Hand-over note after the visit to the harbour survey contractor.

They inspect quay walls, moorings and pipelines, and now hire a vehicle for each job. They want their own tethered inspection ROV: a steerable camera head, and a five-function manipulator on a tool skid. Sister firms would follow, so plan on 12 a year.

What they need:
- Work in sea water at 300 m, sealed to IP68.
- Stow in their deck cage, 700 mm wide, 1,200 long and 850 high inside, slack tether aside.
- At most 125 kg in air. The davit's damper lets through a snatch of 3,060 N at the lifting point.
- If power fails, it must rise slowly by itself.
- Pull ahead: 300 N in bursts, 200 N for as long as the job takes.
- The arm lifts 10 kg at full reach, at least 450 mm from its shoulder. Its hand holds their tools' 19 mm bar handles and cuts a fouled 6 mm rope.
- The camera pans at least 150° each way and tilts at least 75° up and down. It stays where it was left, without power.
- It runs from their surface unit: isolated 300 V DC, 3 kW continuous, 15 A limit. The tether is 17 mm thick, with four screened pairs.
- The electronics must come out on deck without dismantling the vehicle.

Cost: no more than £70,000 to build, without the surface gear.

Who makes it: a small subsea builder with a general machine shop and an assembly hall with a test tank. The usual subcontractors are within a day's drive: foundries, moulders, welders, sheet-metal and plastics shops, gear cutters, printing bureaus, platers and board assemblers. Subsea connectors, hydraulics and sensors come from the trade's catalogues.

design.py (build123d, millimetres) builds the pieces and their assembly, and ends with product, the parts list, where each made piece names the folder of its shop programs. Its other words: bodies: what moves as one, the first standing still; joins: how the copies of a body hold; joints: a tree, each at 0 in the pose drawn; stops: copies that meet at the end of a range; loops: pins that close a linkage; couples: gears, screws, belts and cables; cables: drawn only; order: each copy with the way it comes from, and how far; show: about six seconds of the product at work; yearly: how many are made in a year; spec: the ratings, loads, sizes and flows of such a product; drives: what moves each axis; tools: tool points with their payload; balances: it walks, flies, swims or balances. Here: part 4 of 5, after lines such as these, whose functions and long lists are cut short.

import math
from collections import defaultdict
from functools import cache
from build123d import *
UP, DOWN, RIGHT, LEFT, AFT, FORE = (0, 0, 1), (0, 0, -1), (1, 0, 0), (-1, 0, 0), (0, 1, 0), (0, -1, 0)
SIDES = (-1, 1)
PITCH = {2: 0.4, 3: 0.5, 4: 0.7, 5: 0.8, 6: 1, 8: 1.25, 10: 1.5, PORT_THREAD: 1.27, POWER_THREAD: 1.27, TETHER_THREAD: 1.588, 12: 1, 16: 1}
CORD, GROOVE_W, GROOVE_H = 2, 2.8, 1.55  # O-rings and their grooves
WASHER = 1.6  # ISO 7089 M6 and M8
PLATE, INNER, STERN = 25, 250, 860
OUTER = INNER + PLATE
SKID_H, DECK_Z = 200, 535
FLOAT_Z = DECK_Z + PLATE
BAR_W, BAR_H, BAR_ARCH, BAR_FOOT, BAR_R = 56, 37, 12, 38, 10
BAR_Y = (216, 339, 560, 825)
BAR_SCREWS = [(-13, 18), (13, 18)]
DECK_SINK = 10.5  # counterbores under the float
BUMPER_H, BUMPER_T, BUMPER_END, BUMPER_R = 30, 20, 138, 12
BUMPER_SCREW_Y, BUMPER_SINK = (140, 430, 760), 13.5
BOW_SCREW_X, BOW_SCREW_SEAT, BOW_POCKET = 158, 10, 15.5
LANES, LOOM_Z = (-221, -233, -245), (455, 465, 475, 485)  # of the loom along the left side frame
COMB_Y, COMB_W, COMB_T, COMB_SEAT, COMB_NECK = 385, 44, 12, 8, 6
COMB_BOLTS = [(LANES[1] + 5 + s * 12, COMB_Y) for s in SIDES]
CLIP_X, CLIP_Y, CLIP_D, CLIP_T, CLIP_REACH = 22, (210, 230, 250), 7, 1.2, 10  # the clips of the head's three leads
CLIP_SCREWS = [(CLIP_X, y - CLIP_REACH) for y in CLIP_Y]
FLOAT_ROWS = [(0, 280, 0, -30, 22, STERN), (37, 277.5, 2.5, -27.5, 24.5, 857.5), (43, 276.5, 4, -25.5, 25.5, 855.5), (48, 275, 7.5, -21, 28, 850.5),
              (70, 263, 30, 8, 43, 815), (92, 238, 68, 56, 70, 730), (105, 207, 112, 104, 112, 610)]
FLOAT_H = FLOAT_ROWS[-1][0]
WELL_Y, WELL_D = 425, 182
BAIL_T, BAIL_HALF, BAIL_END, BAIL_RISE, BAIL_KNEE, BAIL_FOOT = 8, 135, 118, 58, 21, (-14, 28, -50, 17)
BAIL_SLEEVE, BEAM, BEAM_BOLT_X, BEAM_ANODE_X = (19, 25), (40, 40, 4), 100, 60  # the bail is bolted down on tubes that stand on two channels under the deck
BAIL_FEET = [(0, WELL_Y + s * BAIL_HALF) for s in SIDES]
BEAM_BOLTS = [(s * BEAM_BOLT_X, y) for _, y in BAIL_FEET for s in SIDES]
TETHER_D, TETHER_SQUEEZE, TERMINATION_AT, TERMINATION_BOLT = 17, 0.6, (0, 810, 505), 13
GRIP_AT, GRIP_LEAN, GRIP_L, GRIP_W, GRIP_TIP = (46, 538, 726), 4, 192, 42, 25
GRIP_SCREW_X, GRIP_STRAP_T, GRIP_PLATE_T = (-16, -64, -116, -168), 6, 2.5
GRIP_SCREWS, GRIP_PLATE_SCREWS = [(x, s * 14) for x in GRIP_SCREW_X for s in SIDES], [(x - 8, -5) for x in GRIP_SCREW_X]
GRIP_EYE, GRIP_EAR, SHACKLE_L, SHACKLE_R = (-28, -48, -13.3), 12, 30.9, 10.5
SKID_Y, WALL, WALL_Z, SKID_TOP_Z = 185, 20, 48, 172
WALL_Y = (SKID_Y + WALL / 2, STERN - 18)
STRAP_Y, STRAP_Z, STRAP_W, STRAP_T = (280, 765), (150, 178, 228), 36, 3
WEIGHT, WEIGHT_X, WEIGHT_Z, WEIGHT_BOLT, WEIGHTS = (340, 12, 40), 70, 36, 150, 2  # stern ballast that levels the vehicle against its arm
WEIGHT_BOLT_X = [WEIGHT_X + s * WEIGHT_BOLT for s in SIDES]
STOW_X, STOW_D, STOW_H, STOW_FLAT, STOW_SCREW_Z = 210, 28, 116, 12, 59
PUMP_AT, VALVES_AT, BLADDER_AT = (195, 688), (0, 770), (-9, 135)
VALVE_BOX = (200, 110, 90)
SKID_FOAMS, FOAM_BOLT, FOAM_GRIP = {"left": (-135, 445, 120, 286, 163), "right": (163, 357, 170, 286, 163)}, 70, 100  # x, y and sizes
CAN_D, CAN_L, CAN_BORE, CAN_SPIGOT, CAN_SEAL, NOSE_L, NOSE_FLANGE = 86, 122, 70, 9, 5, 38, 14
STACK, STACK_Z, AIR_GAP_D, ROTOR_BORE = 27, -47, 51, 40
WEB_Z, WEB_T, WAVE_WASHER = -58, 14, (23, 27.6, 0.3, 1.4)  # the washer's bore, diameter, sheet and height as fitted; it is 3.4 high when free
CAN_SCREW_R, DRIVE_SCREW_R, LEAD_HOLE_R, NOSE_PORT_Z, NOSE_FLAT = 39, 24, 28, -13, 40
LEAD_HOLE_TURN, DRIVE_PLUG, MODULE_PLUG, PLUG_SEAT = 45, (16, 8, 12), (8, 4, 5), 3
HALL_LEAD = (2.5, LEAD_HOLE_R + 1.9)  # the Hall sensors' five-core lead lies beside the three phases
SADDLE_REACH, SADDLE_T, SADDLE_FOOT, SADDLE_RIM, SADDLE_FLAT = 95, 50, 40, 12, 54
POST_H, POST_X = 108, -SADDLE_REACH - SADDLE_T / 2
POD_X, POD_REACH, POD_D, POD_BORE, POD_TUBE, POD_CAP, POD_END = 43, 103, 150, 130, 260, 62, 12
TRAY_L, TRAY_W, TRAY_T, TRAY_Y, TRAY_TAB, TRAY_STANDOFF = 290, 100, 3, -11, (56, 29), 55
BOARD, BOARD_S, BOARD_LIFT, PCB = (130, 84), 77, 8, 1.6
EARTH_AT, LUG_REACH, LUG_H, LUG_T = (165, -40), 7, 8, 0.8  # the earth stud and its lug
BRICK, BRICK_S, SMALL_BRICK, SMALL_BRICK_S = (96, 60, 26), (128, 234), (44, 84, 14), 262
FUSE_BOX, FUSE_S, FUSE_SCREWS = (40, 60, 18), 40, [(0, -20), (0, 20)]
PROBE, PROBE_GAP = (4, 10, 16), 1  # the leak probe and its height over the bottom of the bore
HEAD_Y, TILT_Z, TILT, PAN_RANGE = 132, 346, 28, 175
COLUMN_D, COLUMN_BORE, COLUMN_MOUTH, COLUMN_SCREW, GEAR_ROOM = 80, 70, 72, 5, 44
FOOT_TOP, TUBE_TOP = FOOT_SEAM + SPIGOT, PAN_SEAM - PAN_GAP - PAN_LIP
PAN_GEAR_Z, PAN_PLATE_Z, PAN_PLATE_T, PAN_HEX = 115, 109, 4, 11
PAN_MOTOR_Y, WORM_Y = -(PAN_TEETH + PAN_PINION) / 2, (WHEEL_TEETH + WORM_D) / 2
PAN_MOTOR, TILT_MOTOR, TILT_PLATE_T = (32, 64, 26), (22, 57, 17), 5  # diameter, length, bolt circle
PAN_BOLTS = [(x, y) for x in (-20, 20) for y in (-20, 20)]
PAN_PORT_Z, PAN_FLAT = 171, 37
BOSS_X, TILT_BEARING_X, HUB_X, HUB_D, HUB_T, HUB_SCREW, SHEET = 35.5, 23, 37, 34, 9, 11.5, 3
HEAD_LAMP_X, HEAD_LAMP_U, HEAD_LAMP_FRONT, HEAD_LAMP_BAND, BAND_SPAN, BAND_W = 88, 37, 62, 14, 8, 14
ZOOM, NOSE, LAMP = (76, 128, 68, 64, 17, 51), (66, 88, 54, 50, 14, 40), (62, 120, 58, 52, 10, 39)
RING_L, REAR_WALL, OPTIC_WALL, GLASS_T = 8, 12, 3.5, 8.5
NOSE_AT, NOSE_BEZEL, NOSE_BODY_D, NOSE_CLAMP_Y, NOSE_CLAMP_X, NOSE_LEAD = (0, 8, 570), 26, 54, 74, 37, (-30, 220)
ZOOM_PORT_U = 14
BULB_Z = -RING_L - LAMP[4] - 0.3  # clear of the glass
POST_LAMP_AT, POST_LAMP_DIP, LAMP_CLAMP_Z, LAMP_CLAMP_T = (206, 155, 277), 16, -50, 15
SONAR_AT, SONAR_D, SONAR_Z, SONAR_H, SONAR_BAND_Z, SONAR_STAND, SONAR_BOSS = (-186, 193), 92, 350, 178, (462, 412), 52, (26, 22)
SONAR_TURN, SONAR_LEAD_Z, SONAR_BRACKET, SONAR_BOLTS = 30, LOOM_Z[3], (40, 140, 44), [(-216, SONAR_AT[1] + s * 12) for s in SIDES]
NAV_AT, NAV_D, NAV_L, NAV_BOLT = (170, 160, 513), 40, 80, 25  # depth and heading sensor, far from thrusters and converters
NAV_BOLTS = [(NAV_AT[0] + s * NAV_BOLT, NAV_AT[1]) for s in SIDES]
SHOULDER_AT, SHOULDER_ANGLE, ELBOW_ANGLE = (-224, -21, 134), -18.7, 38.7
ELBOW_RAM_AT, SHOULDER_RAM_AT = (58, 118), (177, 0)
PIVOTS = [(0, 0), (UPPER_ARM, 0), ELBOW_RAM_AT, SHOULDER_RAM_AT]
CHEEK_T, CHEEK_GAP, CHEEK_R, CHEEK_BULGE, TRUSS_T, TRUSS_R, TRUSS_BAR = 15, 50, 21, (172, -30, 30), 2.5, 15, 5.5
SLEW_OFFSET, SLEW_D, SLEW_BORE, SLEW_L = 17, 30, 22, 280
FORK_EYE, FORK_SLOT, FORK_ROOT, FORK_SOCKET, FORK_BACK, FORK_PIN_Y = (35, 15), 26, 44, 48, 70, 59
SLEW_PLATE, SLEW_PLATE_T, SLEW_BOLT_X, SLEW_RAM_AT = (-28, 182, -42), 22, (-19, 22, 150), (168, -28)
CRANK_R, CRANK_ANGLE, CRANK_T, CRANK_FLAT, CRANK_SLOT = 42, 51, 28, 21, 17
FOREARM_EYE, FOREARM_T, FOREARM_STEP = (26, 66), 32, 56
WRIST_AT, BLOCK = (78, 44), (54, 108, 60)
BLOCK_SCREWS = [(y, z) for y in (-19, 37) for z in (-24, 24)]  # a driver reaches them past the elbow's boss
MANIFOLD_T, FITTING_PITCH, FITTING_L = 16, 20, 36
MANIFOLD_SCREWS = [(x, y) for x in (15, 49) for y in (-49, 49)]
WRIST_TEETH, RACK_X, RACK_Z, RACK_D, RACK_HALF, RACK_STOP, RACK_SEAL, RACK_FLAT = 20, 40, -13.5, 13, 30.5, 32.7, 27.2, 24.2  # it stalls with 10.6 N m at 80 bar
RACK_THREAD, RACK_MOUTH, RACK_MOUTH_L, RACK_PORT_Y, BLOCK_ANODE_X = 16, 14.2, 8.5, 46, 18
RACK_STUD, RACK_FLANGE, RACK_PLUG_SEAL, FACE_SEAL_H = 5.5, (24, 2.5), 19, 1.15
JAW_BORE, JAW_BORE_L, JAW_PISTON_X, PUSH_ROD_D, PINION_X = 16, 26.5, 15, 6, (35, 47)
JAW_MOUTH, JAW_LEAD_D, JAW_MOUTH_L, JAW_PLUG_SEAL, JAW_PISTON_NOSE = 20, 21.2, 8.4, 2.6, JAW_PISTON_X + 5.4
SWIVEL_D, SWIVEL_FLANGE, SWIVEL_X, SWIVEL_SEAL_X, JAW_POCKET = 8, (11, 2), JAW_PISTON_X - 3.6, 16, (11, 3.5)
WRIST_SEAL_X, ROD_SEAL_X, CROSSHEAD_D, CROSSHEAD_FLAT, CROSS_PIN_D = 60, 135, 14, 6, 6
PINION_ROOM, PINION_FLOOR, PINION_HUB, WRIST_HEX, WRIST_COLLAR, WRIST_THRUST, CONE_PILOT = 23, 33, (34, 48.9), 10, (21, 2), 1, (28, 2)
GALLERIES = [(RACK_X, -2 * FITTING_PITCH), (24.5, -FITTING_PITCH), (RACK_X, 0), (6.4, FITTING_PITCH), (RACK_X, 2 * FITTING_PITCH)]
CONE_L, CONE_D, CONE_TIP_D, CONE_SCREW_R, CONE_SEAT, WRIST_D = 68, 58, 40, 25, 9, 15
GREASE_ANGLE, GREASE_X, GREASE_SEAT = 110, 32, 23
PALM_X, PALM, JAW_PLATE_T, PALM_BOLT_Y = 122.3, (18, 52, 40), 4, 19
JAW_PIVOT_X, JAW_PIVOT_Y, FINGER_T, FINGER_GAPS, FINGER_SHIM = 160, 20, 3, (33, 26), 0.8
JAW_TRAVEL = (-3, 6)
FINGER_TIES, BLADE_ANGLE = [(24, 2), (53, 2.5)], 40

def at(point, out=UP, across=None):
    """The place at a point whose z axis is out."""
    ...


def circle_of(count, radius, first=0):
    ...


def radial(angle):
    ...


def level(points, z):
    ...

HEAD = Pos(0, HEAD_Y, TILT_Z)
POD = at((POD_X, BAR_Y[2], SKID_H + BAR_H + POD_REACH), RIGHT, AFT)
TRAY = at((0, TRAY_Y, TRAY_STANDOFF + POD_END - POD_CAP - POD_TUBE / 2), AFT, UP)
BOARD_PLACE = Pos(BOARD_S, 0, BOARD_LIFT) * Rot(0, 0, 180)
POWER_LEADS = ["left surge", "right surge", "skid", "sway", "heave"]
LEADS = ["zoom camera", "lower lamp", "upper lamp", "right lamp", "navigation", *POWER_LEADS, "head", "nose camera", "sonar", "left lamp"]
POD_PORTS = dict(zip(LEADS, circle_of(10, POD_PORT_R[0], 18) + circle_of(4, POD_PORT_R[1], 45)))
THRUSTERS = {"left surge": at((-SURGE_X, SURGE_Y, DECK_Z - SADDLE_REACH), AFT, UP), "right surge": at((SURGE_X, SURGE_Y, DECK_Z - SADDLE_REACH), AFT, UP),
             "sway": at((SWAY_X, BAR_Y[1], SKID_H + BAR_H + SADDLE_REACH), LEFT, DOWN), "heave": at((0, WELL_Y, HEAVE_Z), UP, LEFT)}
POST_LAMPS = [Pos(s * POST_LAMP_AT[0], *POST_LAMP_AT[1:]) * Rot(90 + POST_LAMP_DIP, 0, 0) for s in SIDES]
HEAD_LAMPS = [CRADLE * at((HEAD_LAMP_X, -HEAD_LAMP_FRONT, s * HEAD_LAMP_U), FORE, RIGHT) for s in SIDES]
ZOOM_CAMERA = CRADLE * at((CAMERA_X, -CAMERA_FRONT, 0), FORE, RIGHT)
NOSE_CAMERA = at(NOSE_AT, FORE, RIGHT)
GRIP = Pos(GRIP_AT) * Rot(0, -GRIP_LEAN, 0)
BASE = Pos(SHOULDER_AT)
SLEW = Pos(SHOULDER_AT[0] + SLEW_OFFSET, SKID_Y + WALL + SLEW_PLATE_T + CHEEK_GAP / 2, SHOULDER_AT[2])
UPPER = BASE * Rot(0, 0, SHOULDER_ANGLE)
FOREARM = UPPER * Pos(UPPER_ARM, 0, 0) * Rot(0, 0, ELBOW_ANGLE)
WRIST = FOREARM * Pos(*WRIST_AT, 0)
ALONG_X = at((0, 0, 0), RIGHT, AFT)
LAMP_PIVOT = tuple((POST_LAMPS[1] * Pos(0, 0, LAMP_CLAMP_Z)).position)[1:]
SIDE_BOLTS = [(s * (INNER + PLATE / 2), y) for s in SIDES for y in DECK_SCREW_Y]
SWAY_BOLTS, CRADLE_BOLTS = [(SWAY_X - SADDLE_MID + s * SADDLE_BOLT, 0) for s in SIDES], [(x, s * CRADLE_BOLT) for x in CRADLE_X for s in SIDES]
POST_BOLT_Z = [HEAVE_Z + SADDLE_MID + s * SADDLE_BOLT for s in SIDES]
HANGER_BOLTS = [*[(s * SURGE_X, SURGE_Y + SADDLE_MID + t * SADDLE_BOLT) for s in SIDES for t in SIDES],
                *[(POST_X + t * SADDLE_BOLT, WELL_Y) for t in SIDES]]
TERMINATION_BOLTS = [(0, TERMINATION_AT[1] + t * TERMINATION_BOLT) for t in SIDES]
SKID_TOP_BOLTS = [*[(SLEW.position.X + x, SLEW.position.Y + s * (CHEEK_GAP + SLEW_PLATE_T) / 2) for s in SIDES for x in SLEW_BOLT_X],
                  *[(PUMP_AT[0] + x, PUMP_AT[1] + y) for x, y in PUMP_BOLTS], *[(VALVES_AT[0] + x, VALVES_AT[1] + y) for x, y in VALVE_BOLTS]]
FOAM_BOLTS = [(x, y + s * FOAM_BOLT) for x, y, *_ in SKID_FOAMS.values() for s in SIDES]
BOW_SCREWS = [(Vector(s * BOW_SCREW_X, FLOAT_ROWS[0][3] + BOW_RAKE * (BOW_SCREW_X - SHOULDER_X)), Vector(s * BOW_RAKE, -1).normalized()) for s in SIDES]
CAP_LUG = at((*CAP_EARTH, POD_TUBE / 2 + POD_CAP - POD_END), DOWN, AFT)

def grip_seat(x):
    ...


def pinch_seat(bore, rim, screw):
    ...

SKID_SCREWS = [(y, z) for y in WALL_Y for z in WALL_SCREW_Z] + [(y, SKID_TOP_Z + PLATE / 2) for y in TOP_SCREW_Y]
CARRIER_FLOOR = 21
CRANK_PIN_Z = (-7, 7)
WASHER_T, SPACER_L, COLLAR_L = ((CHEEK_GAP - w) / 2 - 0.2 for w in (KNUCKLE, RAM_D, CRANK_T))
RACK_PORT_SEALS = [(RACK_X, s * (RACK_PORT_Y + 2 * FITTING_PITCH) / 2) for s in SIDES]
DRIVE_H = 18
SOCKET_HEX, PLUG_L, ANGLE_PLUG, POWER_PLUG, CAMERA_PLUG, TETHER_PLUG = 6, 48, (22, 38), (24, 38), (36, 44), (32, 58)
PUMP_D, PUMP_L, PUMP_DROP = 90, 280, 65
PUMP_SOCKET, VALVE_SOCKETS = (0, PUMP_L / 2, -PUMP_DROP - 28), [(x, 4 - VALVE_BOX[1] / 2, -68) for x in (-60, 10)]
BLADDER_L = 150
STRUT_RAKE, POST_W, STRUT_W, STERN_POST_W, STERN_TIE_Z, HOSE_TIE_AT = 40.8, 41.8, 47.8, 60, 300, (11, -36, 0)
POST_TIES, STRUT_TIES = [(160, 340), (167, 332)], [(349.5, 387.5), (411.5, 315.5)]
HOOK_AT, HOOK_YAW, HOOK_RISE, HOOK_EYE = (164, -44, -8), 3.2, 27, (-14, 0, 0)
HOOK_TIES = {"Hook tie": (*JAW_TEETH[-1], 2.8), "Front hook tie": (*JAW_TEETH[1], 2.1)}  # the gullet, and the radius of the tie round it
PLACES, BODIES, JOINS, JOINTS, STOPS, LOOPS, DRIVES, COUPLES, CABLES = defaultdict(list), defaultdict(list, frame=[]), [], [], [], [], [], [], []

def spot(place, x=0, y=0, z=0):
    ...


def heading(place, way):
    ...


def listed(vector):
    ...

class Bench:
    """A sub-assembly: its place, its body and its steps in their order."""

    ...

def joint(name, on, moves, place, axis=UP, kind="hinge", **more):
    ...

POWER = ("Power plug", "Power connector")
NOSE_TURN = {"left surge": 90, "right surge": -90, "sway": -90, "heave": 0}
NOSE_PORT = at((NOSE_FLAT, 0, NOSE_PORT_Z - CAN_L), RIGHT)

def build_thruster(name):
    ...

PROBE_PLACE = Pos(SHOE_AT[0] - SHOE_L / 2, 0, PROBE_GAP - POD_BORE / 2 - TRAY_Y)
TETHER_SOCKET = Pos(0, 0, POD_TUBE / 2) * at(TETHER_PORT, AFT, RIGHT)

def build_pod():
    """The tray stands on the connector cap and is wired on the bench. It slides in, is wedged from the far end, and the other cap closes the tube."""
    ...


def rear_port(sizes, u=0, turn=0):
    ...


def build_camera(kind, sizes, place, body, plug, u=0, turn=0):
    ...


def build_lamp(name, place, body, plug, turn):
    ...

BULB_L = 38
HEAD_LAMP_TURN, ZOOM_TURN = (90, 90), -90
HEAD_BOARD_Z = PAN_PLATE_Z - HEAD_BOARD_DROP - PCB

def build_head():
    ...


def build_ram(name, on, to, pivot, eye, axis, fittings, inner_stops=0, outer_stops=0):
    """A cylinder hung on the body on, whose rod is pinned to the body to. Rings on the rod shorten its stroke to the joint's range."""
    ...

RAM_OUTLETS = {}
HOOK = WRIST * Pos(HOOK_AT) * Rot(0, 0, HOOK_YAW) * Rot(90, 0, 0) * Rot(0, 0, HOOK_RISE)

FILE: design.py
def build_hand():
    axial, length, wide, high = ALONG_X, *BLOCK
    joint("wrist", "forearm", "hand", WRIST * Pos(length, 0, 0), RIGHT, range=[-90, 90])
    ring, piston = (Bench(name, WRIST * axial, "push rod") for name in ("jaw piston", "jaw rod"))
    plunger = ring.put("Jaw piston")
    ring.seal("12.5x2", Pos(0, 0, JAW_PISTON_X))
    ring.seal("7.5x1.5", Pos(0, 0, SWIVEL_SEAL_X))
    piston.put("Push rod")
    piston.put("Swivel sleeve", Location(), DOWN)  # screwed on with thread sealant
    piston.mount(ring, DOWN)
    for piece, x in (("Washer M5", SWIVEL_X), ("Thin nut M5", SWIVEL_X - 1)):
        piston.fasten(piece, [(0, 0, x)], DOWN)
    plug = Bench("jaw plug", WRIST * axial, "forearm")
    plug.put("Jaw plug")
    plug.seal("16.5x2", Pos(0, 0, JAW_PLUG_SEAL))
    rack = Bench("rack", WRIST * at((RACK_X, 0, RACK_Z), FORE, RIGHT), "rack")
    teeth = rack.put("Rack piston")
    for s in SIDES:
        rack.seal("9.5x2", Pos(0, 0, s * RACK_SEAL))
    shaft = Bench("wrist shaft", WRIST * axial, "hand")
    spindle = shaft.put("Wrist shaft")
    pinion = shaft.put("Wrist pinion", Location(), DOWN, glue=spindle)  # retaining compound takes up the play on the hexagon
    shaft.seal("11.5x2", Pos(0, 0, WRIST_SEAL_X))
    shaft.seal("5.5x2", Pos(0, 0, ROD_SEAL_X))
    hand = Bench("hand", WRIST, "forearm")
    block = hand.put("Wrist block")
    hand.put("Push rod seal", at((JAW_BORE_L + 4, 0, 0), LEFT), LEFT, press=block)
    hand.mount(rack, AFT)  # a scalloped mandrel fills the pinion's bore while the leading seal passes it
    for s, (x, _) in zip(SIDES, GALLERIES[1::2]):
        hand.fasten("O-ring 16x1.5", [(RACK_X, s * (wide - FACE_SEAL_H) / 2, RACK_Z)], (0, s, 0))
        hand.fasten("Rack plug", [(RACK_X, s * wide / 2, RACK_Z)], (0, s, 0))
        hand.fasten("Gallery plug", [(x, s * wide / 2, 0)], (0, s, 0))
    hand.put("Rear thrust ring", at((PINION_FLOOR, 0, 0), RIGHT), RIGHT)
    hand.mount(shaft, RIGHT)
    hand.mount(piston, LEFT)
    hand.mount(plug, LEFT)
    hand.link = hand.put("Forearm", Pos(-WRIST_AT[0], -WRIST_AT[1], 0), LEFT)
    for piece, x in (("Washer M5", FOREARM_STEP), ("Cap screw M5x35", FOREARM_STEP - 1)):
        hand.fasten(piece, [(x - WRIST_AT[0], y, z) for y, z in BLOCK_SCREWS], LEFT)
    hand.put("Front thrust ring", at((length - CONE_PILOT[1], 0, 0), LEFT), RIGHT)
    hand.seal("24x2", at((length - CONE_PILOT[1] - GROOVE_H / 2, 0, 0), RIGHT))
    hand.put("Wrist cone", Pos(length, 0, 0) * axial, RIGHT)
    hand.fasten("Cap screw M4x16", [(length + CONE_SEAT, y, z) for y, z in circle_of(3, CONE_SCREW_R, 30)], RIGHT)
    grease = heading(axial, radial(GREASE_ANGLE))
    hand.fasten("Button screw M3x8", [grease * GREASE_SEAT + (length + GREASE_X, 0, 0)], tuple(grease))
    hand.fasten("Anode", [(BLOCK_ANODE_X, 0, -high / 2)], DOWN)
    for size, points in (("4x1.5", GALLERIES[1:4]), ("10x1.5", RACK_PORT_SEALS)):
        hand.fasten(f"O-ring {size}", level(points, high / 2 - 0.55), UP)
    hand.put("Manifold", Pos(0, 0, high / 2), UP)
    for k, piece in enumerate(("Lock washer M4", "Button screw M4x25")):  # the teeth join the manifold to the block's anode
        hand.fasten(piece, level(MANIFOLD_SCREWS, high / 2 + MANIFOLD_T + k * LUG_T), UP)
    hand.fasten("Hose fitting", [(0, y, (high + MANIFOLD_T) / 2) for _, y in GALLERIES], LEFT)
    hand.body = "hand"
    hand.put("Palm", Pos(PALM_X, 0, 0), RIGHT)
    hand.fasten("Thin nut M12x1", [(PALM_X + PALM[0], 0, 0)], RIGHT)
    hand.fasten("Thin nut M5", [(JAW_PIVOT_X - CROSSHEAD_FLAT - 2.5, 0, 0)], RIGHT, "push rod")
    hand.put("Crosshead", Pos(JAW_PIVOT_X, 0, 0), RIGHT, "push rod")
    plates = ("Finger", "Mirrored finger")
    for name, spacer, shim, roll, (lower, upper) in (("inner finger", FINGER_GAPS[1], FINGER_SHIM, 180, plates), ("outer finger", FINGER_GAPS[0], 0, 0, plates[::-1])):
        hand.place, hand.body, half = WRIST * Rot(roll, 0, 0) * Pos(JAW_PIVOT_X, JAW_PIVOT_Y, 0), name, (spacer + shim) / 2
        hand.put(lower, Pos(0, 0, -half - FINGER_T), DOWN)
        hand.step([hand.copy(f"Finger spacer {spacer}", Pos(x, y, -half)) for x, y in FINGER_TIES], AFT)
        hand.fasten("Button screw M3x8", level(FINGER_TIES, -half - FINGER_T), DOWN)
        if shim:
            hand.fasten("Large washer M3", level(FINGER_TIES, half - shim), UP)  # they set the blades 0.1 apart
        hand.put(upper, Pos(0, 0, half), UP)
        hand.fasten("Button screw M3x8", level(FINGER_TIES, half + FINGER_T), UP)
        joint(name, "hand", name, hand.place)
        LOOPS.append({"between": [name, "push rod"], "type": "slot", "at": listed(spot(WRIST, JAW_PIVOT_X)), "axis": list(UP), "along": listed(heading(WRIST, AFT))})
    hand.place, hand.body = WRIST, "hand"
    pivots, face = [(JAW_PIVOT_X, s * JAW_PIVOT_Y) for s in SIDES], PALM[2] / 2
    for s in SIDES:
        hand.put("Jaw plate", at((PALM_X, 0, s * face), (0, 0, s), RIGHT), (0, 0, s))
        hand.fasten("Bolt M5x12", [(PALM_X + PALM[0] / 2, t * PALM_BOLT_Y, s * (face + JAW_PLATE_T)) for t in SIDES], (0, 0, s))
        if s < 0:
            hand.fasten("Finger sleeve", level(pivots, -face), UP)
    for piece, pivot in zip(("Bolt M6x60", "Bolt M6x80"), pivots):
        hand.fasten(piece, level([pivot], -face - JAW_PLATE_T), DOWN)
    hand.fasten("Lock nut M6", level(pivots, face + JAW_PLATE_T), UP)
    rack_ratio = math.radians(WRIST_TEETH / 2)
    joint("rack", "forearm", "rack", WRIST * Pos(RACK_X, 0, RACK_Z), AFT, "slide", range=[-90 * rack_ratio, 90 * rack_ratio])
    joint("jaw", "hand", "push rod", WRIST * Pos(PALM_X, 0, 0), RIGHT, "slide", range=list(JAW_TRAVEL))
    COUPLES.append({"follows": "rack", "drive": "wrist", "ratio": rack_ratio, "between": [teeth, pinion]})
    DRIVES.extend([{"joint": "wrist", "by": [block, teeth], "rated": 8, "peak": 11, "speed": 90}, {"joint": "jaw", "by": [block, plunger], "rated": 1300, "peak": 1600, "speed": 10, "with": "wrist"}])
    return hand


def build_arm():
    joint("slew", "frame", "fork", SLEW, AFT, range=[0, 90])
    joint("shoulder", "fork", "upper arm", UPPER, range=[-90, 4])
    joint("elbow", "upper arm", "forearm", FOREARM, range=[-43, 15])
    crank_place = SLEW * at((0, 0, 0), FORE, RIGHT) * Rot(0, 0, -CRANK_ANGLE)
    slew_ram = build_ram("slew", "frame", "fork", spot(SLEW, SLEW_RAM_AT[0], 0, SLEW_RAM_AT[1]), spot(crank_place, CRANK_R), FORE, (-25, 155), inner_stops=1)
    shoulder_ram = build_ram("shoulder", "upper arm", "fork", spot(UPPER, *SHOULDER_RAM_AT), spot(BASE, *FORK_EYE), DOWN, (15, 0), outer_stops=2)
    elbow_ram = build_ram("elbow", "upper arm", "forearm", spot(UPPER, *ELBOW_RAM_AT), spot(FOREARM, *FOREARM_EYE), UP, (-15, 165))
    # Lifting torques at 80 bar on the shortest and the longest lever. The slew's is that with the arm level; it is 64 where the arm hangs and needs none
    for name, ram, rated, peak, speed in (("slew", slew_ram, 80, 100, 30), ("shoulder", shoulder_ram, 74, 115, 30), ("elbow", elbow_ram, 95, 170, 20)):
        DRIVES.append({"joint": name, "by": ram.pair, "rated": rated, "peak": peak, "speed": speed})
    hand = build_hand()
    hand.place = FOREARM
    hand.mount(elbow_ram, LEFT)
    hand.put("Pin 8x32", Pos(*FOREARM_EYE, -16), UP, "forearm", press=hand.link)
    fork = Bench("fork", BASE, "fork")
    knuckle = fork.put("Shoulder fork")
    for s in SIDES:
        fork.put("Fork bush", at((0, 0, s * FORK_SLOT / 2), (0, 0, s)), (0, 0, s), press=knuckle)
    fork.put("Slew shaft", at((SLEW_OFFSET, FORK_SOCKET, 0), AFT, RIGHT), AFT)
    for s in SIDES:
        fork.put("Pin 8x10", at((SLEW_OFFSET, FORK_PIN_Y, s * SLEW_BORE / 2), (0, 0, s)), (0, 0, s), press=knuckle)
    fork.mount(shoulder_ram, RIGHT)
    fork.put("Pin 8x40", Pos(*FORK_EYE, -20), UP, press=knuckle)

    arm, face = Bench("arm", UPPER, "upper arm"), CHEEK_GAP / 2
    for s in SIDES:
        out = (0, 0, s)
        if s > 0:
            arm.fasten("Thrust washer", level(PIVOTS[:2], -face), UP)
            arm.fasten("Trunnion spacer", level(PIVOTS[2:], -face), UP)
            arm.mount(fork, UP)
            arm.mount(hand, UP)
            arm.fasten("Thrust washer", level(PIVOTS[:2], face - WASHER_T), UP)
            arm.fasten("Trunnion spacer", level(PIVOTS[2:], face - SPACER_L), UP)
        arm.put("Cheek", Pos(0, 0, s * (face + CHEEK_T / 2) - CHEEK_T / 2), out)
        if s < 0:
            arm.fasten("Pivot pin", level(PIVOTS, 0), UP)
        arm.put("Cheek truss", Pos(0, 0, s * (face + CHEEK_T + TRUSS_T / 2) - TRUSS_T / 2), out)
        arm.bolt("Bolt M6x16", level(PIVOTS, s * (face + CHEEK_T + TRUSS_T)), out)

    lever = Bench("slew crank", crank_place, "fork")
    crank = lever.put("Slew crank")
    lever.mount(slew_ram, RIGHT)
    lever.put("Pin 8x24", Pos(CRANK_R, 0, -12), UP, press=crank)
    arm.place, arm.body = Location(), "frame"
    arm.put("Skid front", Pos(0, WALL_Y[0], 0), AFT)
    arm.place = SLEW * at((0, 0, 0), FORE, RIGHT)
    arm.put("Slew plate", Pos(0, 0, face + SLEW_PLATE_T / 2), DOWN)
    arm.put("Pivot pin", Pos(*SLEW_RAM_AT, 0), DOWN)
    arm.put("Trunnion spacer", Pos(*SLEW_RAM_AT, face - SPACER_L), DOWN)
    arm.put("Slew collar", Pos(0, 0, face - COLLAR_L), DOWN)
    arm.mount(lever, DOWN)
    arm.put("Trunnion spacer", Pos(*SLEW_RAM_AT, -face), DOWN)
    arm.put("Slew collar", Pos(0, 0, -face), DOWN)
    arm.put("Slew plate", Pos(0, 0, -face - SLEW_PLATE_T / 2), DOWN)
    arm.place = crank_place
    for z in CRANK_PIN_Z:
        arm.put("Pin 8x10", at((0, -SLEW_BORE / 2, z), FORE), FORE, "fork", press=crank)
    return arm


VALVE_FACE = VALVES_AT[1] - VALVE_BOX[1] / 2
VALVE_PORTS = [(VALVES_AT[0] - 84 + 14 * k, VALVE_FACE, SKID_TOP_Z - 34) for k in range(13)]
PUMP_PORTS = [(PUMP_AT[0] + s * 16, PUMP_AT[1] - PUMP_L / 2, SKID_TOP_Z - PUMP_DROP) for s in SIDES]
SKID_PORTS = [Pos(*VALVES_AT, SKID_TOP_Z) * at(point, FORE) for point in VALVE_SOCKETS]
PUMP = Pos(*PUMP_AT, SKID_TOP_Z) * Rot(0, 0, 180)
PUMP_LEAD = PUMP * at(PUMP_SOCKET, AFT, UP)


def build_skid():
    skid = Bench("skid")
    skid.put("Skid top", Pos(0, 0, SKID_TOP_Z))
    skid.mount(build_arm(), DOWN)
    skid.put("Valve pack", Pos(*VALVES_AT, SKID_TOP_Z), DOWN)
    skid.put("Power pack", PUMP, DOWN)
    for port in SKID_PORTS:
        skid.connector(port, *POWER)
    skid.connector(PUMP_LEAD, "Power angle plug", "Power connector")
    skid.bolt("Cap screw M8x35", level(SKID_TOP_BOLTS, SKID_TOP_Z + PLATE - DECK_SINK), UP)
    x, z = BLADDER_AT
    skid.put("Compensator", at((x, SKID_Y + WALL, z), AFT), DOWN)
    skid.fasten("Large washer M8", [(x, SKID_Y, z)], FORE)
    skid.fasten("Bolt M8x35", [(x, SKID_Y - 2, z)], FORE)
    skid.put("Stow post", Pos(STOW_X, SKID_Y - STOW_FLAT, WALL_Z), [(0, -10, 0), (0, 0, 200)])
    skid.bolt("Cap screw M6x35", [(STOW_X, SKID_Y + WALL, STOW_SCREW_Z)], AFT)
    for side, (x, y, *_) in SKID_FOAMS.items():
        skid.put(f"Skid foam {side}", Pos(x, y, SKID_TOP_Z), DOWN)
    skid.fasten("Large washer M8", level(FOAM_BOLTS, SKID_TOP_Z - FOAM_GRIP), DOWN)
    skid.fasten("Bolt M8x120", level(FOAM_BOLTS, SKID_TOP_Z - FOAM_GRIP - 2), DOWN)
    stern = Bench("skid stern", Pos(0, WALL_Y[1], 0))
    stern.put("Skid rear")
    for k in range(WEIGHTS):
        stern.put("Trim weight", Pos(WEIGHT_X, -WALL / 2 - (k + 0.5) * WEIGHT[1], WEIGHT_Z), FORE)
    stern.fasten("Bolt M8x60", [(x, -WALL / 2 - WEIGHTS * WEIGHT[1], WEIGHT_Z) for x in WEIGHT_BOLT_X], FORE)
    stern.bolt("Lock nut M8", [(x, WALL / 2, WEIGHT_Z) for x in WEIGHT_BOLT_X], AFT)
    skid.mount(stern, DOWN)
    for s in SIDES:
        out = (s, 0, 0)
        skid.put("Skid side", Pos(s * (INNER + PLATE / 2), 0, 0), out)
        skid.bolt("Button screw M6x40", [(s * OUTER, y, z) for y, z in SKID_SCREWS], out)
    return skid


def build_frame():
    frame = Bench("lower frame")
    frame.put("Side frame", Pos(-INNER - PLATE / 2, 0, 0))
    for piece, y, unit, screw, bolts in (("Thruster bar", BAR_Y[1], build_thruster("sway"), "Cap screw M8x60", SWAY_BOLTS), ("Pod bar", BAR_Y[2], build_pod(), "Cap screw M8x45", CRADLE_BOLTS)):
        bar = Bench(piece.lower())
        bar.put(piece, Pos(0, y, SKID_H))
        bar.mount(unit, UP)
        bar.bolt(screw, [(u, y + v, SKID_H + BAR_ARCH) for u, v in bolts], DOWN)
        frame.mount(bar, RIGHT)
    frame.step([frame.copy("Crossbar", Pos(0, y, SKID_H)) for y in BAR_Y[::3]], RIGHT)
    frame.put("Side frame", Pos(INNER + PLATE / 2, 0, 0), RIGHT)
    for s, place in zip(SIDES, POST_LAMPS):
        frame.bolt("Button screw M6x40", [(s * OUTER, y + u, SKID_H + v) for y in BAR_Y for u, v in BAR_SCREWS], (s, 0, 0))
        lamp, clamp = build_lamp(f"post lamp {s}", place, "frame", "Red angle plug", 180), Pos(0, 0, LAMP_CLAMP_Z) * Rot(0, 90 - 90 * s, 0)
        lamp.put("Lamp clamp", clamp, UP, clamp=lamp.housing)
        x, lug, _ = pinch_seat(LAMP[0], 3.5, 4)
        lamp.fasten("Cap screw M4x30", [spot(clamp, x, lug)], AFT)
        lamp.fasten("Lock nut M4", [spot(clamp, x, -lug)], FORE)
        frame.mount(lamp, FORE)
        for k, piece in enumerate(("Washer M6", "Spring washer M6", "Cap screw M6x40")):
            frame.fasten(piece, [(s * (OUTER + k * WASHER), *LAMP_PIVOT)], (s, 0, 0))
    return frame


def build_deck():
    deck, seat_z = Bench("deck"), FLOAT_Z - DECK_SINK
    deck.put("Deck", Pos(0, 0, DECK_Z))
    for _, y in BAIL_FEET:
        beam = Bench(f"beam at {y}", at((0, y, DECK_Z), DOWN, RIGHT))
        beam.put("Lift beam")
        beam.fasten("Anode", [(BEAM_ANODE_X, -BEAM[0] / 2, BEAM[1] / 2)], FORE)
        deck.mount(beam, DOWN)
    deck.bolt("Cap screw M6x35", level(BEAM_BOLTS, seat_z), UP)
    deck.bolt("Lock nut M6", level(BEAM_BOLTS, DECK_Z - BEAM[2]), DOWN)
    deck.put("Navigation sensor", Pos(NAV_AT), DOWN)
    deck.bolt("Cap screw M6x25", level(NAV_BOLTS, seat_z), UP)
    deck.step([deck.copy("Lead clip", Pos(CLIP_X, y, DECK_Z)) for y in CLIP_Y], DOWN)
    deck.fasten("Cap screw M4x16", level(CLIP_SCREWS, DECK_Z - 2 * CLIP_T), DOWN)
    camera = build_camera("Nose", NOSE, NOSE_CAMERA, "frame", "Plug")
    deck.mount(camera, UP)
    deck.put("Nose clamp", at((0, NOSE_CLAMP_Y, NOSE_AT[2]), FORE, RIGHT), UP, clamp=camera.housing)
    deck.fasten("Cap screw M6x45", [(s * NOSE_CLAMP_X, NOSE_CLAMP_Y, NOSE_AT[2] + NOSE_BODY_D / 2 - 13) for s in SIDES], UP)
    x = SONAR_AT[0] - SONAR_STAND
    deck.put("Sonar bracket", Pos(x, SONAR_AT[1], DECK_Z), DOWN)
    deck.fasten("Button screw M6x25", level(SONAR_BOLTS, DECK_Z - SHEET), DOWN)
    sonar = Bench("sonar", Pos(*SONAR_AT, 0))
    can = sonar.put("Sonar", Pos(0, 0, SONAR_Z) * Rot(0, 0, SONAR_TURN))
    for piece, z in zip(("Sonar band", "Taped sonar band"), SONAR_BAND_Z):
        sonar.put(piece, Pos(0, 0, z) * Rot(0, 0, 180), DOWN, clamp=can)
    deck.mount(sonar, [(20, 0, 0), (0, 0, -300)])
    deck.fasten("Cap screw M4x8", [(x - SHEET, SONAR_AT[1] + s * BAND_SPAN, z) for s in SIDES for z in SONAR_BAND_Z], LEFT)
    heave = build_thruster("heave")
    heave.place = Location()
    post = Bench("heave post", at((POST_X, WELL_Y, DECK_Z), LEFT, UP))
    post.put("Heave post")
    post.barrel_nuts(0)
    heave.mount(post, LEFT)
    heave.bolt("Cap screw M8x60", [(-SADDLE_REACH - PLATE, WELL_Y, z) for z in POST_BOLT_Z], LEFT)
    for unit in (heave, build_thruster("left surge"), build_thruster("right surge")):
        deck.mount(unit, DOWN)
    deck.put("Tether termination", Pos(TERMINATION_AT), DOWN)
    deck.bolt("Cap screw M8x50", level(HANGER_BOLTS, seat_z), UP)
    deck.bolt("Cap screw M8x35", level(TERMINATION_BOLTS, seat_z), UP)
    deck.mount(build_head(), FORE)
    deck.bolt("Cap screw M6x25", [(x, HEAD_Y + y, seat_z) for x, y in PAN_BOLTS], UP)
    return deck

def build_vehicle():
    rov, top = Bench("vehicle"), FLOAT_Z + FLOAT_H
    rov.mount(build_skid(), None)
    rov.mount(build_frame(), UP)
    for s in SIDES:
        out = (s, 0, 0)
        rov.step([rov.copy("Skid strap", at((s * OUTER, y, SKID_H), out, (0, s, 0))) for y in STRAP_Y], out)
        rov.fasten("Bolt M8x25", [(s * (OUTER + STRAP_T), y, z) for y in STRAP_Y for z in STRAP_Z], out)
    rov.mount(build_deck(), UP)
    rov.bolt("Cap screw M8x35", level(SIDE_BOLTS, FLOAT_Z - DECK_SINK), UP)
    rov.put("Loom comb", at((0, COMB_Y, 0), FORE, RIGHT), [(6, 0, 0), (0, 0, -35), (-200, 0, 0)])
    rov.bolt("Cap screw M6x35", level(COMB_BOLTS, FLOAT_Z - DECK_SINK), UP)
    for s, piece in zip(SIDES, ("Bumper left", "Bumper right")):
        rov.put(piece, Pos(0, 0, FLOAT_Z - BUMPER_H), UP)
        rov.fasten("Countersunk screw M6x35", [(s * (FLOAT_ROWS[0][1] + BUMPER_T), y, FLOAT_Z - BUMPER_H / 2) for y in BUMPER_SCREW_Y], (s, 0, 0))
    for point, out in BOW_SCREWS:
        rov.fasten("Countersunk screw M6x25", [point + out * BOW_SCREW_SEAT + (0, 0, FLOAT_Z - BUMPER_H / 2)], tuple(out))
    rov.put("Fairing", Pos(0, 0, FLOAT_Z), glue=rov.put("Foam core", Pos(0, 0, FLOAT_Z), UP), way=UP)
    bail = Bench("bail")
    arch = bail.put("Lift bail", at((-BAIL_T / 2, WELL_Y, top), RIGHT, AFT))
    for s, (x, y) in zip(SIDES, BAIL_FEET):
        bail.put("Bail foot", at((x, y, top + BAIL_T / 2), (0, 0, s), RIGHT) * Pos(0, 0, -BAIL_T / 2), DOWN, weld=arch)  # TIG, 6 mm fillets on both sides
    rov.fasten("Bail sleeve", level(BAIL_FEET, DECK_Z), UP)
    rov.mount(bail, UP)
    rov.fasten("Bolt M10x160", level(BAIL_FEET, top + BAIL_T), UP)
    for piece, z in (("Large washer M10", DECK_Z - BEAM[2]), ("Lock nut M10", DECK_Z - BEAM[2] - 2.5)):
        for (x, y), aside in zip(BAIL_FEET, (55, 10)):
            rov.put(piece, at((x, y, z), DOWN), [(0, 0, -45), (0, aside, 0), (400, 0, 0)])
    grip = Bench("tether grip", GRIP)
    strap = grip.put("Grip strap", Pos(0, 0, -GRIP_TIP / 2 - GRIP_STRAP_T))
    grip.put("Grip bottom", Location(), UP)
    grip.put("Grip top", Location(), UP)
    for length, near in ((35, True), (30, False)):
        grip.fasten(f"Cap screw M5x{length}", [(x, y, grip_seat(x)) for x, y in GRIP_SCREWS if (x > -100) == near], UP)
    grip.put("Grip plate", at((0, -GRIP_W / 2, 0), FORE, RIGHT), FORE)
    grip.fasten("Tapping screw 2.9x9.5", [(x, -GRIP_W / 2 - GRIP_PLATE_T, z) for x, z in GRIP_PLATE_SCREWS], FORE)
    rov.place = GRIP * at(GRIP_EYE, RIGHT, DOWN)
    rov.put("Shackle", Location(), [(0, -7.5, 0), (0, 0, -80)], linked=arch)
    rov.mount(grip, UP)
    rov.put("Shackle pin", at((-15, 0, 0), LEFT), LEFT, linked=strap)
    rov.place = Location()
    hook = rov.put("Recovery hook", HOOK, FORE, "inner finger")
    for piece, (x, *_) in HOOK_TIES.items():
        JOINS.append([rov.put(piece, WRIST * Pos(JAW_PIVOT_X + x, 0, 0) * ALONG_X, "tied", "inner finger", tie=hook), "Finger-1", "tie"])
    for s, side in zip(SIDES, ("Side frame-1", "Side frame-2")):
        for piece, (y, z) in [("Post tie", p) for p in POST_TIES] + ([("Strut tie", p) for p in STRUT_TIES] if s > 0 else [("Left strut tie", STRUT_TIES[0])]):
            rov.put(piece, Pos(s * (INNER + PLATE / 2), y, z) * Rot(STRUT_RAKE, 0, 0), "tied", tie=side)
    rov.put("Stern tie", Pos(-INNER - PLATE / 2, STERN - STERN_POST_W / 2, STERN_TIE_Z), "tied", tie="Side frame-1")
    rov.put("Hose tie", UPPER * at(HOSE_TIE_AT, RIGHT, AFT), "tied", "upper arm")
    return rov.steps


ORDER = build_vehicle()


# ---- Leads and hoses

def end(place, reach, way=UP):
    """A cable's end at a place, and its first corner."""
    return [place.position, place.position + heading(place, way) * reach]


def cable(d, *route, finish="black rubber"):
    """A cable round corners, each bent as gently as its legs allow. A body's name stands before the corners that it holds, None before a free loop."""
    corners, body = [], "frame"
    for item in route:
        if item is None or isinstance(item, str):
            body = item
        else:
            corners.append((body, Vector(*item)))
    legs = [b - a for (_, a), (_, b) in zip(corners, corners[1:])]
    ways = [leg.normalized() for leg in legs]
    turns = [0, *[math.radians(a.get_angle(b)) for a, b in zip(ways, ways[1:])], 0]
    room = [leg.length / max(math.tan(a / 2) + math.tan(b / 2), 0.001) for leg, a, b in zip(legs, turns, turns[1:])]
    through = [(*corners[0], ways[0])]
    for k, (body, corner) in enumerate(corners[1:-1]):
        a, b, half, radius = ways[k], ways[k + 1], turns[k + 1] / 2, min(room[k], room[k + 1], d * (5 + 25 * (d > 12)))
        through.append((body, corner - a * radius * math.tan(half), a))
        if half > 0.4:
            through.append((body, corner + (b - a).normalized() * radius * (1 / math.cos(half) - 1), (a + b).normalized()))
        through.append((body, corner + b * radius * math.tan(half), b))
    through = [t for t in [*through, (*corners[-1], ways[-1])] if t[0]]
    through = [t for t, later in zip(through, through[1:]) if (later[1] - t[1]).length > 0.2] + through[-1:]
    CABLES.append({"d": d, "finish": finish, "through": [[body, [round(c, 3) for c in point], listed(way)] for body, point, way in through]})


def on(place, *points):
    return [spot(place, *p) for p in points]


def plug_end(port, reach=28):
    return end(port * Pos(0, 0, PLUG_L), reach)


def angle_end(port, sizes=ANGLE_PLUG, reach=28):
    return end(port * Pos(0, sizes[0] / 2 + 8, sizes[1] - sizes[0] / 2.5), reach, AFT)


PORT_END = POD * Rot(0, 180, 0)
POD_SOCKETS = {lead: PORT_END * Pos(x, y, POD_TUBE / 2 + POD_CAP) for lead, (x, y) in POD_PORTS.items()} | {"tether": PORT_END * TETHER_SOCKET}
HEADER_ROWS = {52: ["left surge", "right surge", "sonar", "skid", "left lamp", "sway", "heave"],
               28: ["navigation", "right lamp", "nose camera", "upper lamp", "head", "lower lamp", "zoom camera"]}
HEADERS = {lead: (x, 9 * (k - (len(row) - 1) / 2)) for x, row in HEADER_ROWS.items() for k, lead in enumerate(row)} | {"supply": (-58, 22), "tether": (-22, 33), "leak": (-28, -35)}
HEAD_HEADERS = {"pod": (0, 4.5), "pan": (25.5, -5), "tilt": (-25.5, -5)}
CORES = ("red PVC", "black PVC", "white PVC", "grey PVC")


def loom(lead, lane, z):
    """The run of a lead along the left side frame at height z, down to its plug on the pod."""
    start = spot(POD_SOCKETS[lead], z=PLUG_L)
    return [(lane, start.Y - (z - start.Z) / math.sqrt(3), z), (lane, start.Y, start.Z), start]


def to_pod(lead, reach=30):
    return plug_end(POD_SOCKETS[lead], reach)[::-1]


def lay_outer_leads():
    (inner, middle, outer), (first, second, third, fourth) = LANES, LOOM_Z
    thruster = {name: plug_end(place * Rot(0, 0, NOSE_TURN[name]) * NOSE_PORT) for name, place in THRUSTERS.items()}
    x, y, z = TERMINATION_AT
    cable(TETHER_D, (-620, 1290, 8.5), (-440, 1150, 8.5), (-30, 1070, 8.5), (-60, 930, 130), (-295, 930, 220), (-310, 680, 305), (-430, 510, 380), (-410, 470, 560), (-300, 570, 670), *on(GRIP, (-GRIP_L - 70,), (-GRIP_L,), (0,), (50,)),
          (225, 750, 675), (300, 980, 595), (130, 1030, 520), (x, y + 170, z), (x, y + 60, z), finish="#e8a020 rubber")
    outlet, _ = angle_end(POD_SOCKETS["tether"], TETHER_PLUG)
    cable(10, (x, y - 60, z), (x, y - 110, z), (x, y - 180, outlet.Z), (x, outlet.Y, outlet.Z), outlet)
    cable(8, *thruster["left surge"], (-44, 655, 340), (-227, 655, 340), *to_pod("left surge"))
    cable(8, *thruster["right surge"], (44, 675, 310), (-227, 675, 310), *to_pod("right surge"))
    cable(8, *thruster["heave"], (-223, 462, 325), *to_pod("heave", 26))
    cable(8, *thruster["sway"], (INNER - 4, 451, 269), (INNER - 4, 258, 494), (200, 264, 530), (-150, 264, 530), (-200, 264, first), (outer, 300, first), *loom("sway", outer, first))
    cable(8, *plug_end(SKID_PORTS[0], 40), (-60, 500, 104), (-60, 500, 222), (-227, 505, 235), *to_pod("skid"))
    cable(8, *plug_end(SKID_PORTS[1], 150), *angle_end(PUMP_LEAD, POWER_PLUG, 40)[::-1])
    under_beam = lambda lead, x, y, lane, z: [(x, y, z), (lane, COMB_Y - 42, z), *loom(lead, lane, z)]
    start, corner = plug_end(HEAD * at((0, PAN_FLAT, PAN_PORT_Z), AFT), 23)
    cable(7, start, corner, (-45, corner.Y, corner.Z), *under_beam("head", -90, corner.Y, middle, second))
    cable(7, *plug_end(NOSE_CAMERA * rear_port(NOSE), 15), (*NOSE_LEAD, 575), (*NOSE_LEAD, third), *under_beam("nose camera", -110, NOSE_LEAD[1], middle, third))
    start, corner = end(Pos(NAV_AT) * Pos(0, NAV_D / 2 + 12, 0), 70, AFT)
    cable(7, start, corner, (-20, corner.Y, corner.Z), *under_beam("navigation", -60, corner.Y, middle, fourth))
    cable(7, *end(Pos(*SONAR_AT, SONAR_LEAD_Z) * Rot(0, 0, SONAR_TURN) * Pos(0, SONAR_D / 2 + 14, 0), 58, AFT), *loom("sonar", outer, fourth))
    left, right = (angle_end(place * rear_port(LAMP, 0, 180), reach=60) for place in POST_LAMPS)
    cable(7, *left, (middle, COMB_Y - 30, first), *loom("left lamp", middle, first))
    cable(7, *right, (160, 266, 432), (115, 268, 438), (55, 290, 375), (-10, 320, 420), (-50, 335, fourth), (inner, COMB_Y - 38, fourth), *loom("right lamp", inner, fourth))
    clip_z = DECK_Z - CLIP_T - CLIP_D / 2
    lower, upper = (angle_end(place * rear_port(LAMP, 0, turn), reach=40) for place, turn in zip(HEAD_LAMPS, HEAD_LAMP_TURN))
    zoom = angle_end(ZOOM_CAMERA * rear_port(ZOOM, ZOOM_PORT_U, ZOOM_TURN), CAMERA_PLUG, 30)
    for lead, (start, corner), loop, x, y, z in (("zoom camera", zoom, [(-38, 200, 305), (14, 205, 305), (14, 208, 420), (68, 210, 460)], -120, CLIP_Y[0], first),
                                                 ("upper lamp", upper, [(-68, 240, 392), (-68, 235, 447), (68, 230, 455)], -100, CLIP_Y[1], third),
                                                 ("lower lamp", lower, [(-75, 258, 354), (-75, 260, 425), (68, 250, 440)], -80, CLIP_Y[2], second)):
        cable(7, "cradle", start, corner, "column", *loop[:-1], "frame", loop[-1], (68, y, clip_z), (CLIP_X + 5, y, clip_z), (x + 45, y, clip_z), *under_beam(lead, x, y, inner, z))
    # The recovery line that the arm carries down, from its hook to the lift bail
    cable(16, "inner finger", spot(HOOK, *HOOK_EYE), spot(HOOK, HOOK_EYE[0] - 8, 0, 36), None, (50, -135, 130), (-50, -175, 90), "frame", (-150, -165, 76), (-235, -120, 85), (-290, -62, 130), (-262, -8, 215), (-305, 110, 327), (-326, 260, 491), (-385, 490, 612),
          (-250, 520, 678), (-70, WELL_Y, 695), (8, WELL_Y, 697), finish="#1668e0 rope")


def spare_turn(half, low, high):
    """A turn of spare lead about the z axis, long enough to be plugged in outside the open housing."""
    corners = [(0, 1), (-1, 1), (-1, -1), (1, -1), (1, 1), (0, 1)]
    return [(u * half, v * half, low + (high - low) * k / 8) for (u, v), k in zip(corners, (0, 1, 3, 5, 7, 8))]


def lay_inner_leads():
    tray, wire = POD * TRAY, "red PVC"
    board, earth = tray * BOARD_PLACE * Pos(0, 0, PCB), "green and yellow PVC"
    inside = lambda lead, u, v, reach=16: end(POD_SOCKETS[lead] * Pos(u, v, -POD_END), reach, DOWN)[::-1]
    for lead in LEADS:
        (x, y), high = HEADERS[lead], 16 if HEADERS[lead][0] == max(HEADER_ROWS) else 26
        cable(3, *on(board, (x, y, 0), (x, y, high), (82, y, high)), *inside(lead, 0, 2.5), finish=wire)
    x, y = HEADERS["tether"]
    cable(3, *on(board, (x, y, 0), (x, y, 36)), *inside("tether", -4, 4, 22), finish=wire)
    x, y = HEADERS["supply"]
    cable(4, *on(board, (x, y, 0), (x, y, 30)), *on(tray, (SMALL_BRICK_S, -y, 40), (SMALL_BRICK_S, -y, SMALL_BRICK[2])), finish=wire)
    x, y = HEADERS["leak"]
    cable(2, *on(board, (x, y, 0), (x, y, 16), (x, -56, 16), (x, -56, -22), (x, -30, -50)), *end(tray * PROBE_PLACE * Pos(-PROBE[0], 0, 9), 23, LEFT)[::-1], finish=wire)
    (long, wide, high), mid = FUSE_BOX, -TRAY_T - BRICK[2] / 2
    for lead, y in zip(POWER_LEADS, (wide / 2, 20, 0, -20, -wide / 2)):
        way = [(FUSE_S, y, -12), (FUSE_S, 1.6 * y, -12)] if abs(y) == wide / 2 else [(FUSE_S, y, -TRAY_T - high), (FUSE_S, y, -36)]
        cable(4, *on(tray, *way), *inside(lead, 0, -2.2), finish=wire)
    for y in (-12, 12):
        cable(6, *on(tray, (FUSE_S + long / 2, y, -12), (BRICK_S[0] - BRICK[0] / 2, y, -12)), finish=wire)
        cable(6, *on(tray, (BRICK_S[0] + BRICK[0] / 2, y, mid), (BRICK_S[1] - BRICK[0] / 2, y, mid)), finish=wire)
    cable(4, *on(tray, (BRICK_S[0], -BRICK[1] / 2, mid), (BRICK_S[0], -56, mid), (BRICK_S[0], -56, 25), (20, -20, 56)), *inside("tether", 4, 4, 15), finish=wire)
    cable(3, *on(tray, (BRICK_S[1] + BRICK[0] / 2, 0, mid), (TRAY_L + 10, 0, mid), (TRAY_L + 10, 0, 7), (SMALL_BRICK_S + SMALL_BRICK[0] / 2, 0, 7)), finish=wire)
    cable(2.5, *end(tray * Pos(*EARTH_AT, LUG_T + LUG_H) * Pos(0, -LUG_REACH, 0), 30), *on(tray, (100, -25, 60), (20, 0, 62)), *inside("tether", 0, 7, 9), finish=earth)
    cable(2.5, *end(PORT_END * CAP_LUG * Pos(0, -LUG_REACH, LUG_T + LUG_H), 8.2), spot(POD_SOCKETS["tether"], -LUG_REACH, -5, -POD_END), finish=earth)
    for name, place in THRUSTERS.items():
        for (u, v), colour in zip(circle_of(3, 1.7, 90), CORES):
            cable(2.8, *on(place * Rot(0, 0, LEAD_HOLE_TURN), (u, LEAD_HOLE_R + 0.7 + v, WEB_Z - WEB_T), (u, LEAD_HOLE_R + 0.7 + v, STACK_Z - 5)), finish=colour)
        cable(1.5, *on(place * Rot(0, 0, LEAD_HOLE_TURN), (*HALL_LEAD, WEB_Z - WEB_T), (*HALL_LEAD, STACK_Z - 5)), finish=CORES[3])
        for u, colour in zip((-3, 0, 3), CORES):
            nose, low, plug = place * Rot(0, 0, NOSE_TURN[name] + 90), NOSE_PORT_Z - CAN_L + u, WEB_Z - WEB_T - DRIVE_H - DRIVE_PLUG[2]
            cable(2.8, *on(nose, (0, 12 - NOSE_FLAT, low), *spare_turn(20, low, low + 18), (0, u, low + 18), (0, u, plug)), finish=colour)
    for body, places in (("frame", POST_LAMPS), ("cradle", HEAD_LAMPS)):
        for place, s in ((place, s) for place in places for s in SIDES):
            floor, holder = REAR_WALL - LAMP[1], BULB_Z - BULB_L - 10
            cable(2, body, *on(place * Rot(0, 0, 90 * s), (0, 2, floor), (0, 2, floor + 8), *spare_turn(15, floor + 8, holder - 8), (0, 2, holder - 8), (0, 2, holder)), finish="white silicone")
    for body, place, sizes, u in (("cradle", ZOOM_CAMERA, ZOOM, ZOOM_PORT_U), ("frame", NOSE_CAMERA, NOSE, 0)):
        floor, plug = place * Pos(0, 0, REAR_WALL - sizes[1]) * Rot(0, 0, 180), CARRIER_FLOOR - MODULE_PLUG[2]
        cable(2, body, *on(floor, (0, -u, 0), (0, -u, 6.5), *spare_turn(sizes[5] / 3, 6.5, plug - 6.5), (0, 0, plug - 6.5), (0, 0, plug)), finish=wire)
    top, (_, middle), (pan_x, y), (tilt_x, _) = HEAD_BOARD_Z + PCB, *HEAD_HEADERS.values()
    low, high = PAN_PLATE_Z - PAN_MOTOR[1] + 4, FOOT_TOP + TILT_PLATE_T + TILT_MOTOR[1] - 2
    for (u, v), colour in zip(circle_of(4, 1.1, 45), CORES):
        cable(1.5, *on(HEAD, (u, PAN_FLAT - 12, PAN_PORT_Z - v), (u, v, PAN_PORT_Z - v)), "column", *on(HEAD, (u, v + 1, PAN_GEAR_Z + 3), (u, middle + v, top + 14), (u, middle + v, top)), finish=colour)
    for k, colour in zip((-1, 0, 1), CORES):
        x, z = pan_x + 2 * k, low - 2 * k
        cable(1.5, "column", *on(HEAD, (x, y, HEAD_BOARD_Z), (x, y, 76), (x, PAN_MOTOR_Y, 64), (x, PAN_MOTOR_Y, z), (PAN_MOTOR[0] / 2 - 1, PAN_MOTOR_Y, z)), finish=colour)
        down, up, dip, rise = radial(223 + 4 * k) * COLUMN_BORE / 2, radial(140 + 4 * k) * COLUMN_BORE / 2, FOOT_TOP + 14 + 2 * k, high + 2 * k - 2  # a loop that lets the pan unit lift out
        cable(1.5, "column", *on(HEAD, (tilt_x + 2 * k, y, top), (tilt_x + 2 * k, y, high), down + (0, 0, high), down + (0, 0, dip), up + (0, 0, dip), up + (0, 0, rise), (1 - TILT_MOTOR[0] / 2, WORM_Y, rise)), finish=colour)


HOSE_D, BUNDLE_R = 5, 7.5


def lay_hoses():
    layer, high = CHEEK_GAP / 2 - 4.5, (BLOCK[2] + MANIFOLD_T) / 2
    valve = lambda k, reach: end(at(VALVE_PORTS[k], FORE), reach)
    ram = lambda name, k, reach: [f"{name} barrel", *end(RAM_OUTLETS[name][k], reach, RIGHT)[::-1]]
    along, dive = (spot(UPPER, *ELBOW_RAM_AT) - FOREARM.position).normalized(), Vector(0, 0, layer - high)
    runs = []
    for k, (_, y) in enumerate(GALLERIES):
        fitting, corner = end(WRIST * Pos(-FITTING_L, y, high), 13, LEFT)
        runs.append([*on(UPPER, (95 - 3 * k, 6 * k - 36, layer), (128 - 6 * k, 6 * k - 32, layer)), corner + along * (135 - 12 * k) + dive, None, corner + along * 46 + dive, corner + along * 19, "forearm", corner, fitting])
    runs += [[*on(UPPER, (72, -10, layer), (80, 35, layer)), *ram("elbow", 1, 24)],
             [*on(UPPER, (110, -46, -15), (196, -42, -layer), (196, 25, -layer), (150, 62, -layer)), *ram("elbow", 0, 46)],
             [*on(UPPER, (85, -30, -10)), *ram("shoulder", 0, 12)],
             ram("shoulder", 1, 16)]
    bundle = [radial(a) * BUNDLE_R for a in (180, 135, 90, 45)] + [Vector()] + [radial(a) * BUNDLE_R for a in (0, 225, 270, 315)]
    for k, ((u, v, _), run) in enumerate(zip(bundle, runs)):
        x, z = SLEW.position.X + u, SHOULDER_AT[2] + v
        cable(HOSE_D, *valve(k, 25 + 8 * k), (x, VALVE_FACE - 25 - 8 * k, z), "fork", *on(BASE, (SLEW_OFFSET + u, FORK_ROOT - 2, v), (SLEW_OFFSET + u, 18 - u, v), (u - 30, 18 - u, v)),
              None, spot(BASE, u - 30, u - 30, v), "upper arm", spot(UPPER, 24, u - 36, v), *run)
    for k, z in enumerate((62, 72)):
        body, corner, outlet = ram("slew", 1 - k, 18)
        cable(HOSE_D, *valve(9 + k, 25), (VALVE_PORTS[9 + k][0], 600, z), (-70, 520, z), (-70, 300, z), (corner.X, corner.Y, z), body, corner, outlet)
    for k, port in enumerate(PUMP_PORTS):
        x, y, z = port
        cable(HOSE_D, *valve(12 - k, VALVE_FACE - y + 22 + 12 * k), (x, y - 22 - 12 * k, z), port)
    x, z = BLADDER_AT
    cable(HOSE_D, *end(at((x, SKID_Y + WALL + 100 + BLADDER_L, z), AFT), 140), *end(at((PUMP_AT[0] - PUMP_D / 2, PUMP_AT[1] - 90, SKID_TOP_Z - PUMP_DROP), LEFT), 30)[::-1])


lay_outer_leads()
lay_inner_leads()
lay_hoses()


# ---- Parts lists

def thread(male, d, pitch, start, end):
    return {"male": male, "d": d, "pitch": pitch, "from": [0, 0, start], "to": [0, 0, end]}


def taps(d, points, out, depth):
    return [{"male": False, "d": d, "pitch": PITCH[d], "from": list(p), "to": listed(Vector(p) - Vector(out) * depth)} for p in points]


def band_taps(reach, span):
    return taps(4, [(reach, s * span, 0) for s in SIDES], RIGHT, 6)


MADE = {  # material, finish, threads that meet other made pieces
    "Fairing": ("ASA", "#f2c21e plastic"),
    "Foam core": ("foam", "#f2c21e plastic"),
    "Deck": ("PP", "#d5dac8 plastic"),
    "Bumper left": ("PVC", "#1d3268 plastic"),
    "Bumper right": ("PVC", "#1d3268 plastic"),
    "Side frame": ("PP", "#d5dac8 plastic"),
    "Crossbar": ("PP", "#d5dac8 plastic"),
    "Thruster bar": ("HDPE", "black plastic"),
    "Pod bar": ("PP", "#d5dac8 plastic"),
    "Lift bail": ("stainless steel 316", "stainless steel"),
    "Bail foot": ("stainless steel 316", "stainless steel"),
    "Lift beam": ("aluminium 6061-T6", "#1c1c1e anodised aluminium"),
    "Loom comb": ("HDPE", "black plastic"),
    "Grip top": ("PA12", "black plastic"),
    "Grip bottom": ("PA12", "black plastic"),
    "Grip strap": ("stainless steel 316", "blackened steel"),
    "Grip plate": ("stainless steel 316", "blackened steel"),
    "Thruster saddle": ("HDPE", "black plastic"),
    "Pod cradle": ("HDPE", "black plastic"),
    "Lamp clamp": ("acetal (POM)", "black plastic"),
    "Nose clamp": ("acetal (POM)", "black plastic"),
    "Heave post": ("HDPE", "black plastic"),
    "Sonar bracket": ("stainless steel 316", "stainless steel"),
    "Skid side": ("PP", "#d5dac8 plastic"),
    "Skid top": ("HDPE", "black plastic"),
    "Skid front": ("HDPE", "black plastic"),
    "Skid rear": ("HDPE", "black plastic"),
    "Skid strap": ("stainless steel 316", "stainless steel"),
    "Trim weight": ("stainless steel 316", "stainless steel"),
    "Skid foam left": ("foam", "black plastic"),
    "Skid foam right": ("foam", "black plastic"),
    "Stow post": ("acetal (POM)", "white plastic"),
    "Thruster can": ("aluminium 6061-T6", "#1c1c1e anodised aluminium"),
    "Thruster nose": ("aluminium 6061-T6", "#1c1c1e anodised aluminium"),
    "Coupling cup": ("stainless steel 316", "stainless steel"),
    "Motor shaft": ("aluminium 7075-T6", "aluminium"),
    "Duct": ("PA12", "black plastic"),
    "Duct grille": ("PA12", "black plastic"),
    "Propeller": ("PA12", "dark grey plastic"),
    "Ring bush": ("phenolic laminate", "beige plastic"),
    "Pod tube": ("aluminium 6061-T6", "#1c1c1e anodised aluminium"),
    "Tray cap": ("aluminium 6061-T6", "aluminium"),
    "Connector cap": ("aluminium 6061-T6", "#1c1c1e anodised aluminium"),
    "Tray": ("aluminium 5052-H32", "aluminium"),
    "Heat shoe": ("aluminium 6061-T6", "aluminium"),
    "Wedge post": ("aluminium 6061-T6", "aluminium"),
    "Control board": ("FR4", "green"),
    "Pan spindle": ("stainless steel 316", "stainless steel"),
    "Pan housing": ("stainless steel 316", "stainless steel"),
    "Column tube": ("stainless steel 316", "stainless steel"),
    "Tilt housing": ("stainless steel 316", "stainless steel"),
    "Pan gear": ("alloy steel 42CrMo4", "steel"),
    "Pan plate": ("aluminium 6061-T6", "aluminium"),
    "Tilt plate": ("aluminium 6061-T6", "aluminium"),
    "Head board": ("FR4", "green"),
    "Worm": ("stainless steel 316", "stainless steel"),
    "Worm wheel": ("phosphor bronze", "bronze"),
    "Tilt shaft": ("stainless steel 316", "stainless steel"),
    "Tilt hub": ("stainless steel 316", "stainless steel"),
    "Camera bracket": ("stainless steel 316", "stainless steel"),
    "Lamp bracket": ("stainless steel 316", "stainless steel"),
    "Zoom housing": ("stainless steel 316", "stainless steel", thread(False, ZOOM[2], 1, 0, 2 - RING_L)),
    "Nose housing": ("stainless steel 316", "stainless steel", thread(False, NOSE[2], 1, 0, 2 - RING_L)),
    "Lamp housing": ("stainless steel 316", "stainless steel", thread(False, LAMP[2], 1, 0, 2 - RING_L)),
    "Zoom ring": ("stainless steel 316", "stainless steel", thread(True, ZOOM[2], 1, -2, -RING_L)),
    "Nose ring": ("acetal (POM)", "black plastic", thread(True, NOSE[2], 1, -2, -RING_L)),
    "Lamp ring": ("stainless steel 316", "#a3263a paint", thread(True, LAMP[2], 1, -2, -RING_L)),
    "Lamp liner": ("PTFE", "white plastic"),
    "Zoom port": ("acrylic", "clear"),
    "Nose port": ("acrylic", "clear"),
    "Zoom carrier": ("PA12", "black plastic"),
    "Nose carrier": ("PA12", "black plastic"),
    "Slew plate": ("HDPE", "white plastic"),
    "Slew shaft": ("stainless steel 316", "blackened steel"),
    "Slew crank": ("stainless steel 316", "stainless steel"),
    "Shoulder fork": ("stainless steel 316", "blackened steel"),
    "Cheek": ("HDPE", "black plastic"),
    "Cheek truss": ("stainless steel 316", "stainless steel"),
    "Pivot pin": ("stainless steel 316", "stainless steel"),
    "Thrust washer": ("acetal (POM)", "white plastic"),
    "Trunnion spacer": ("acetal (POM)", "black plastic"),
    "Slew collar": ("acetal (POM)", "white plastic"),
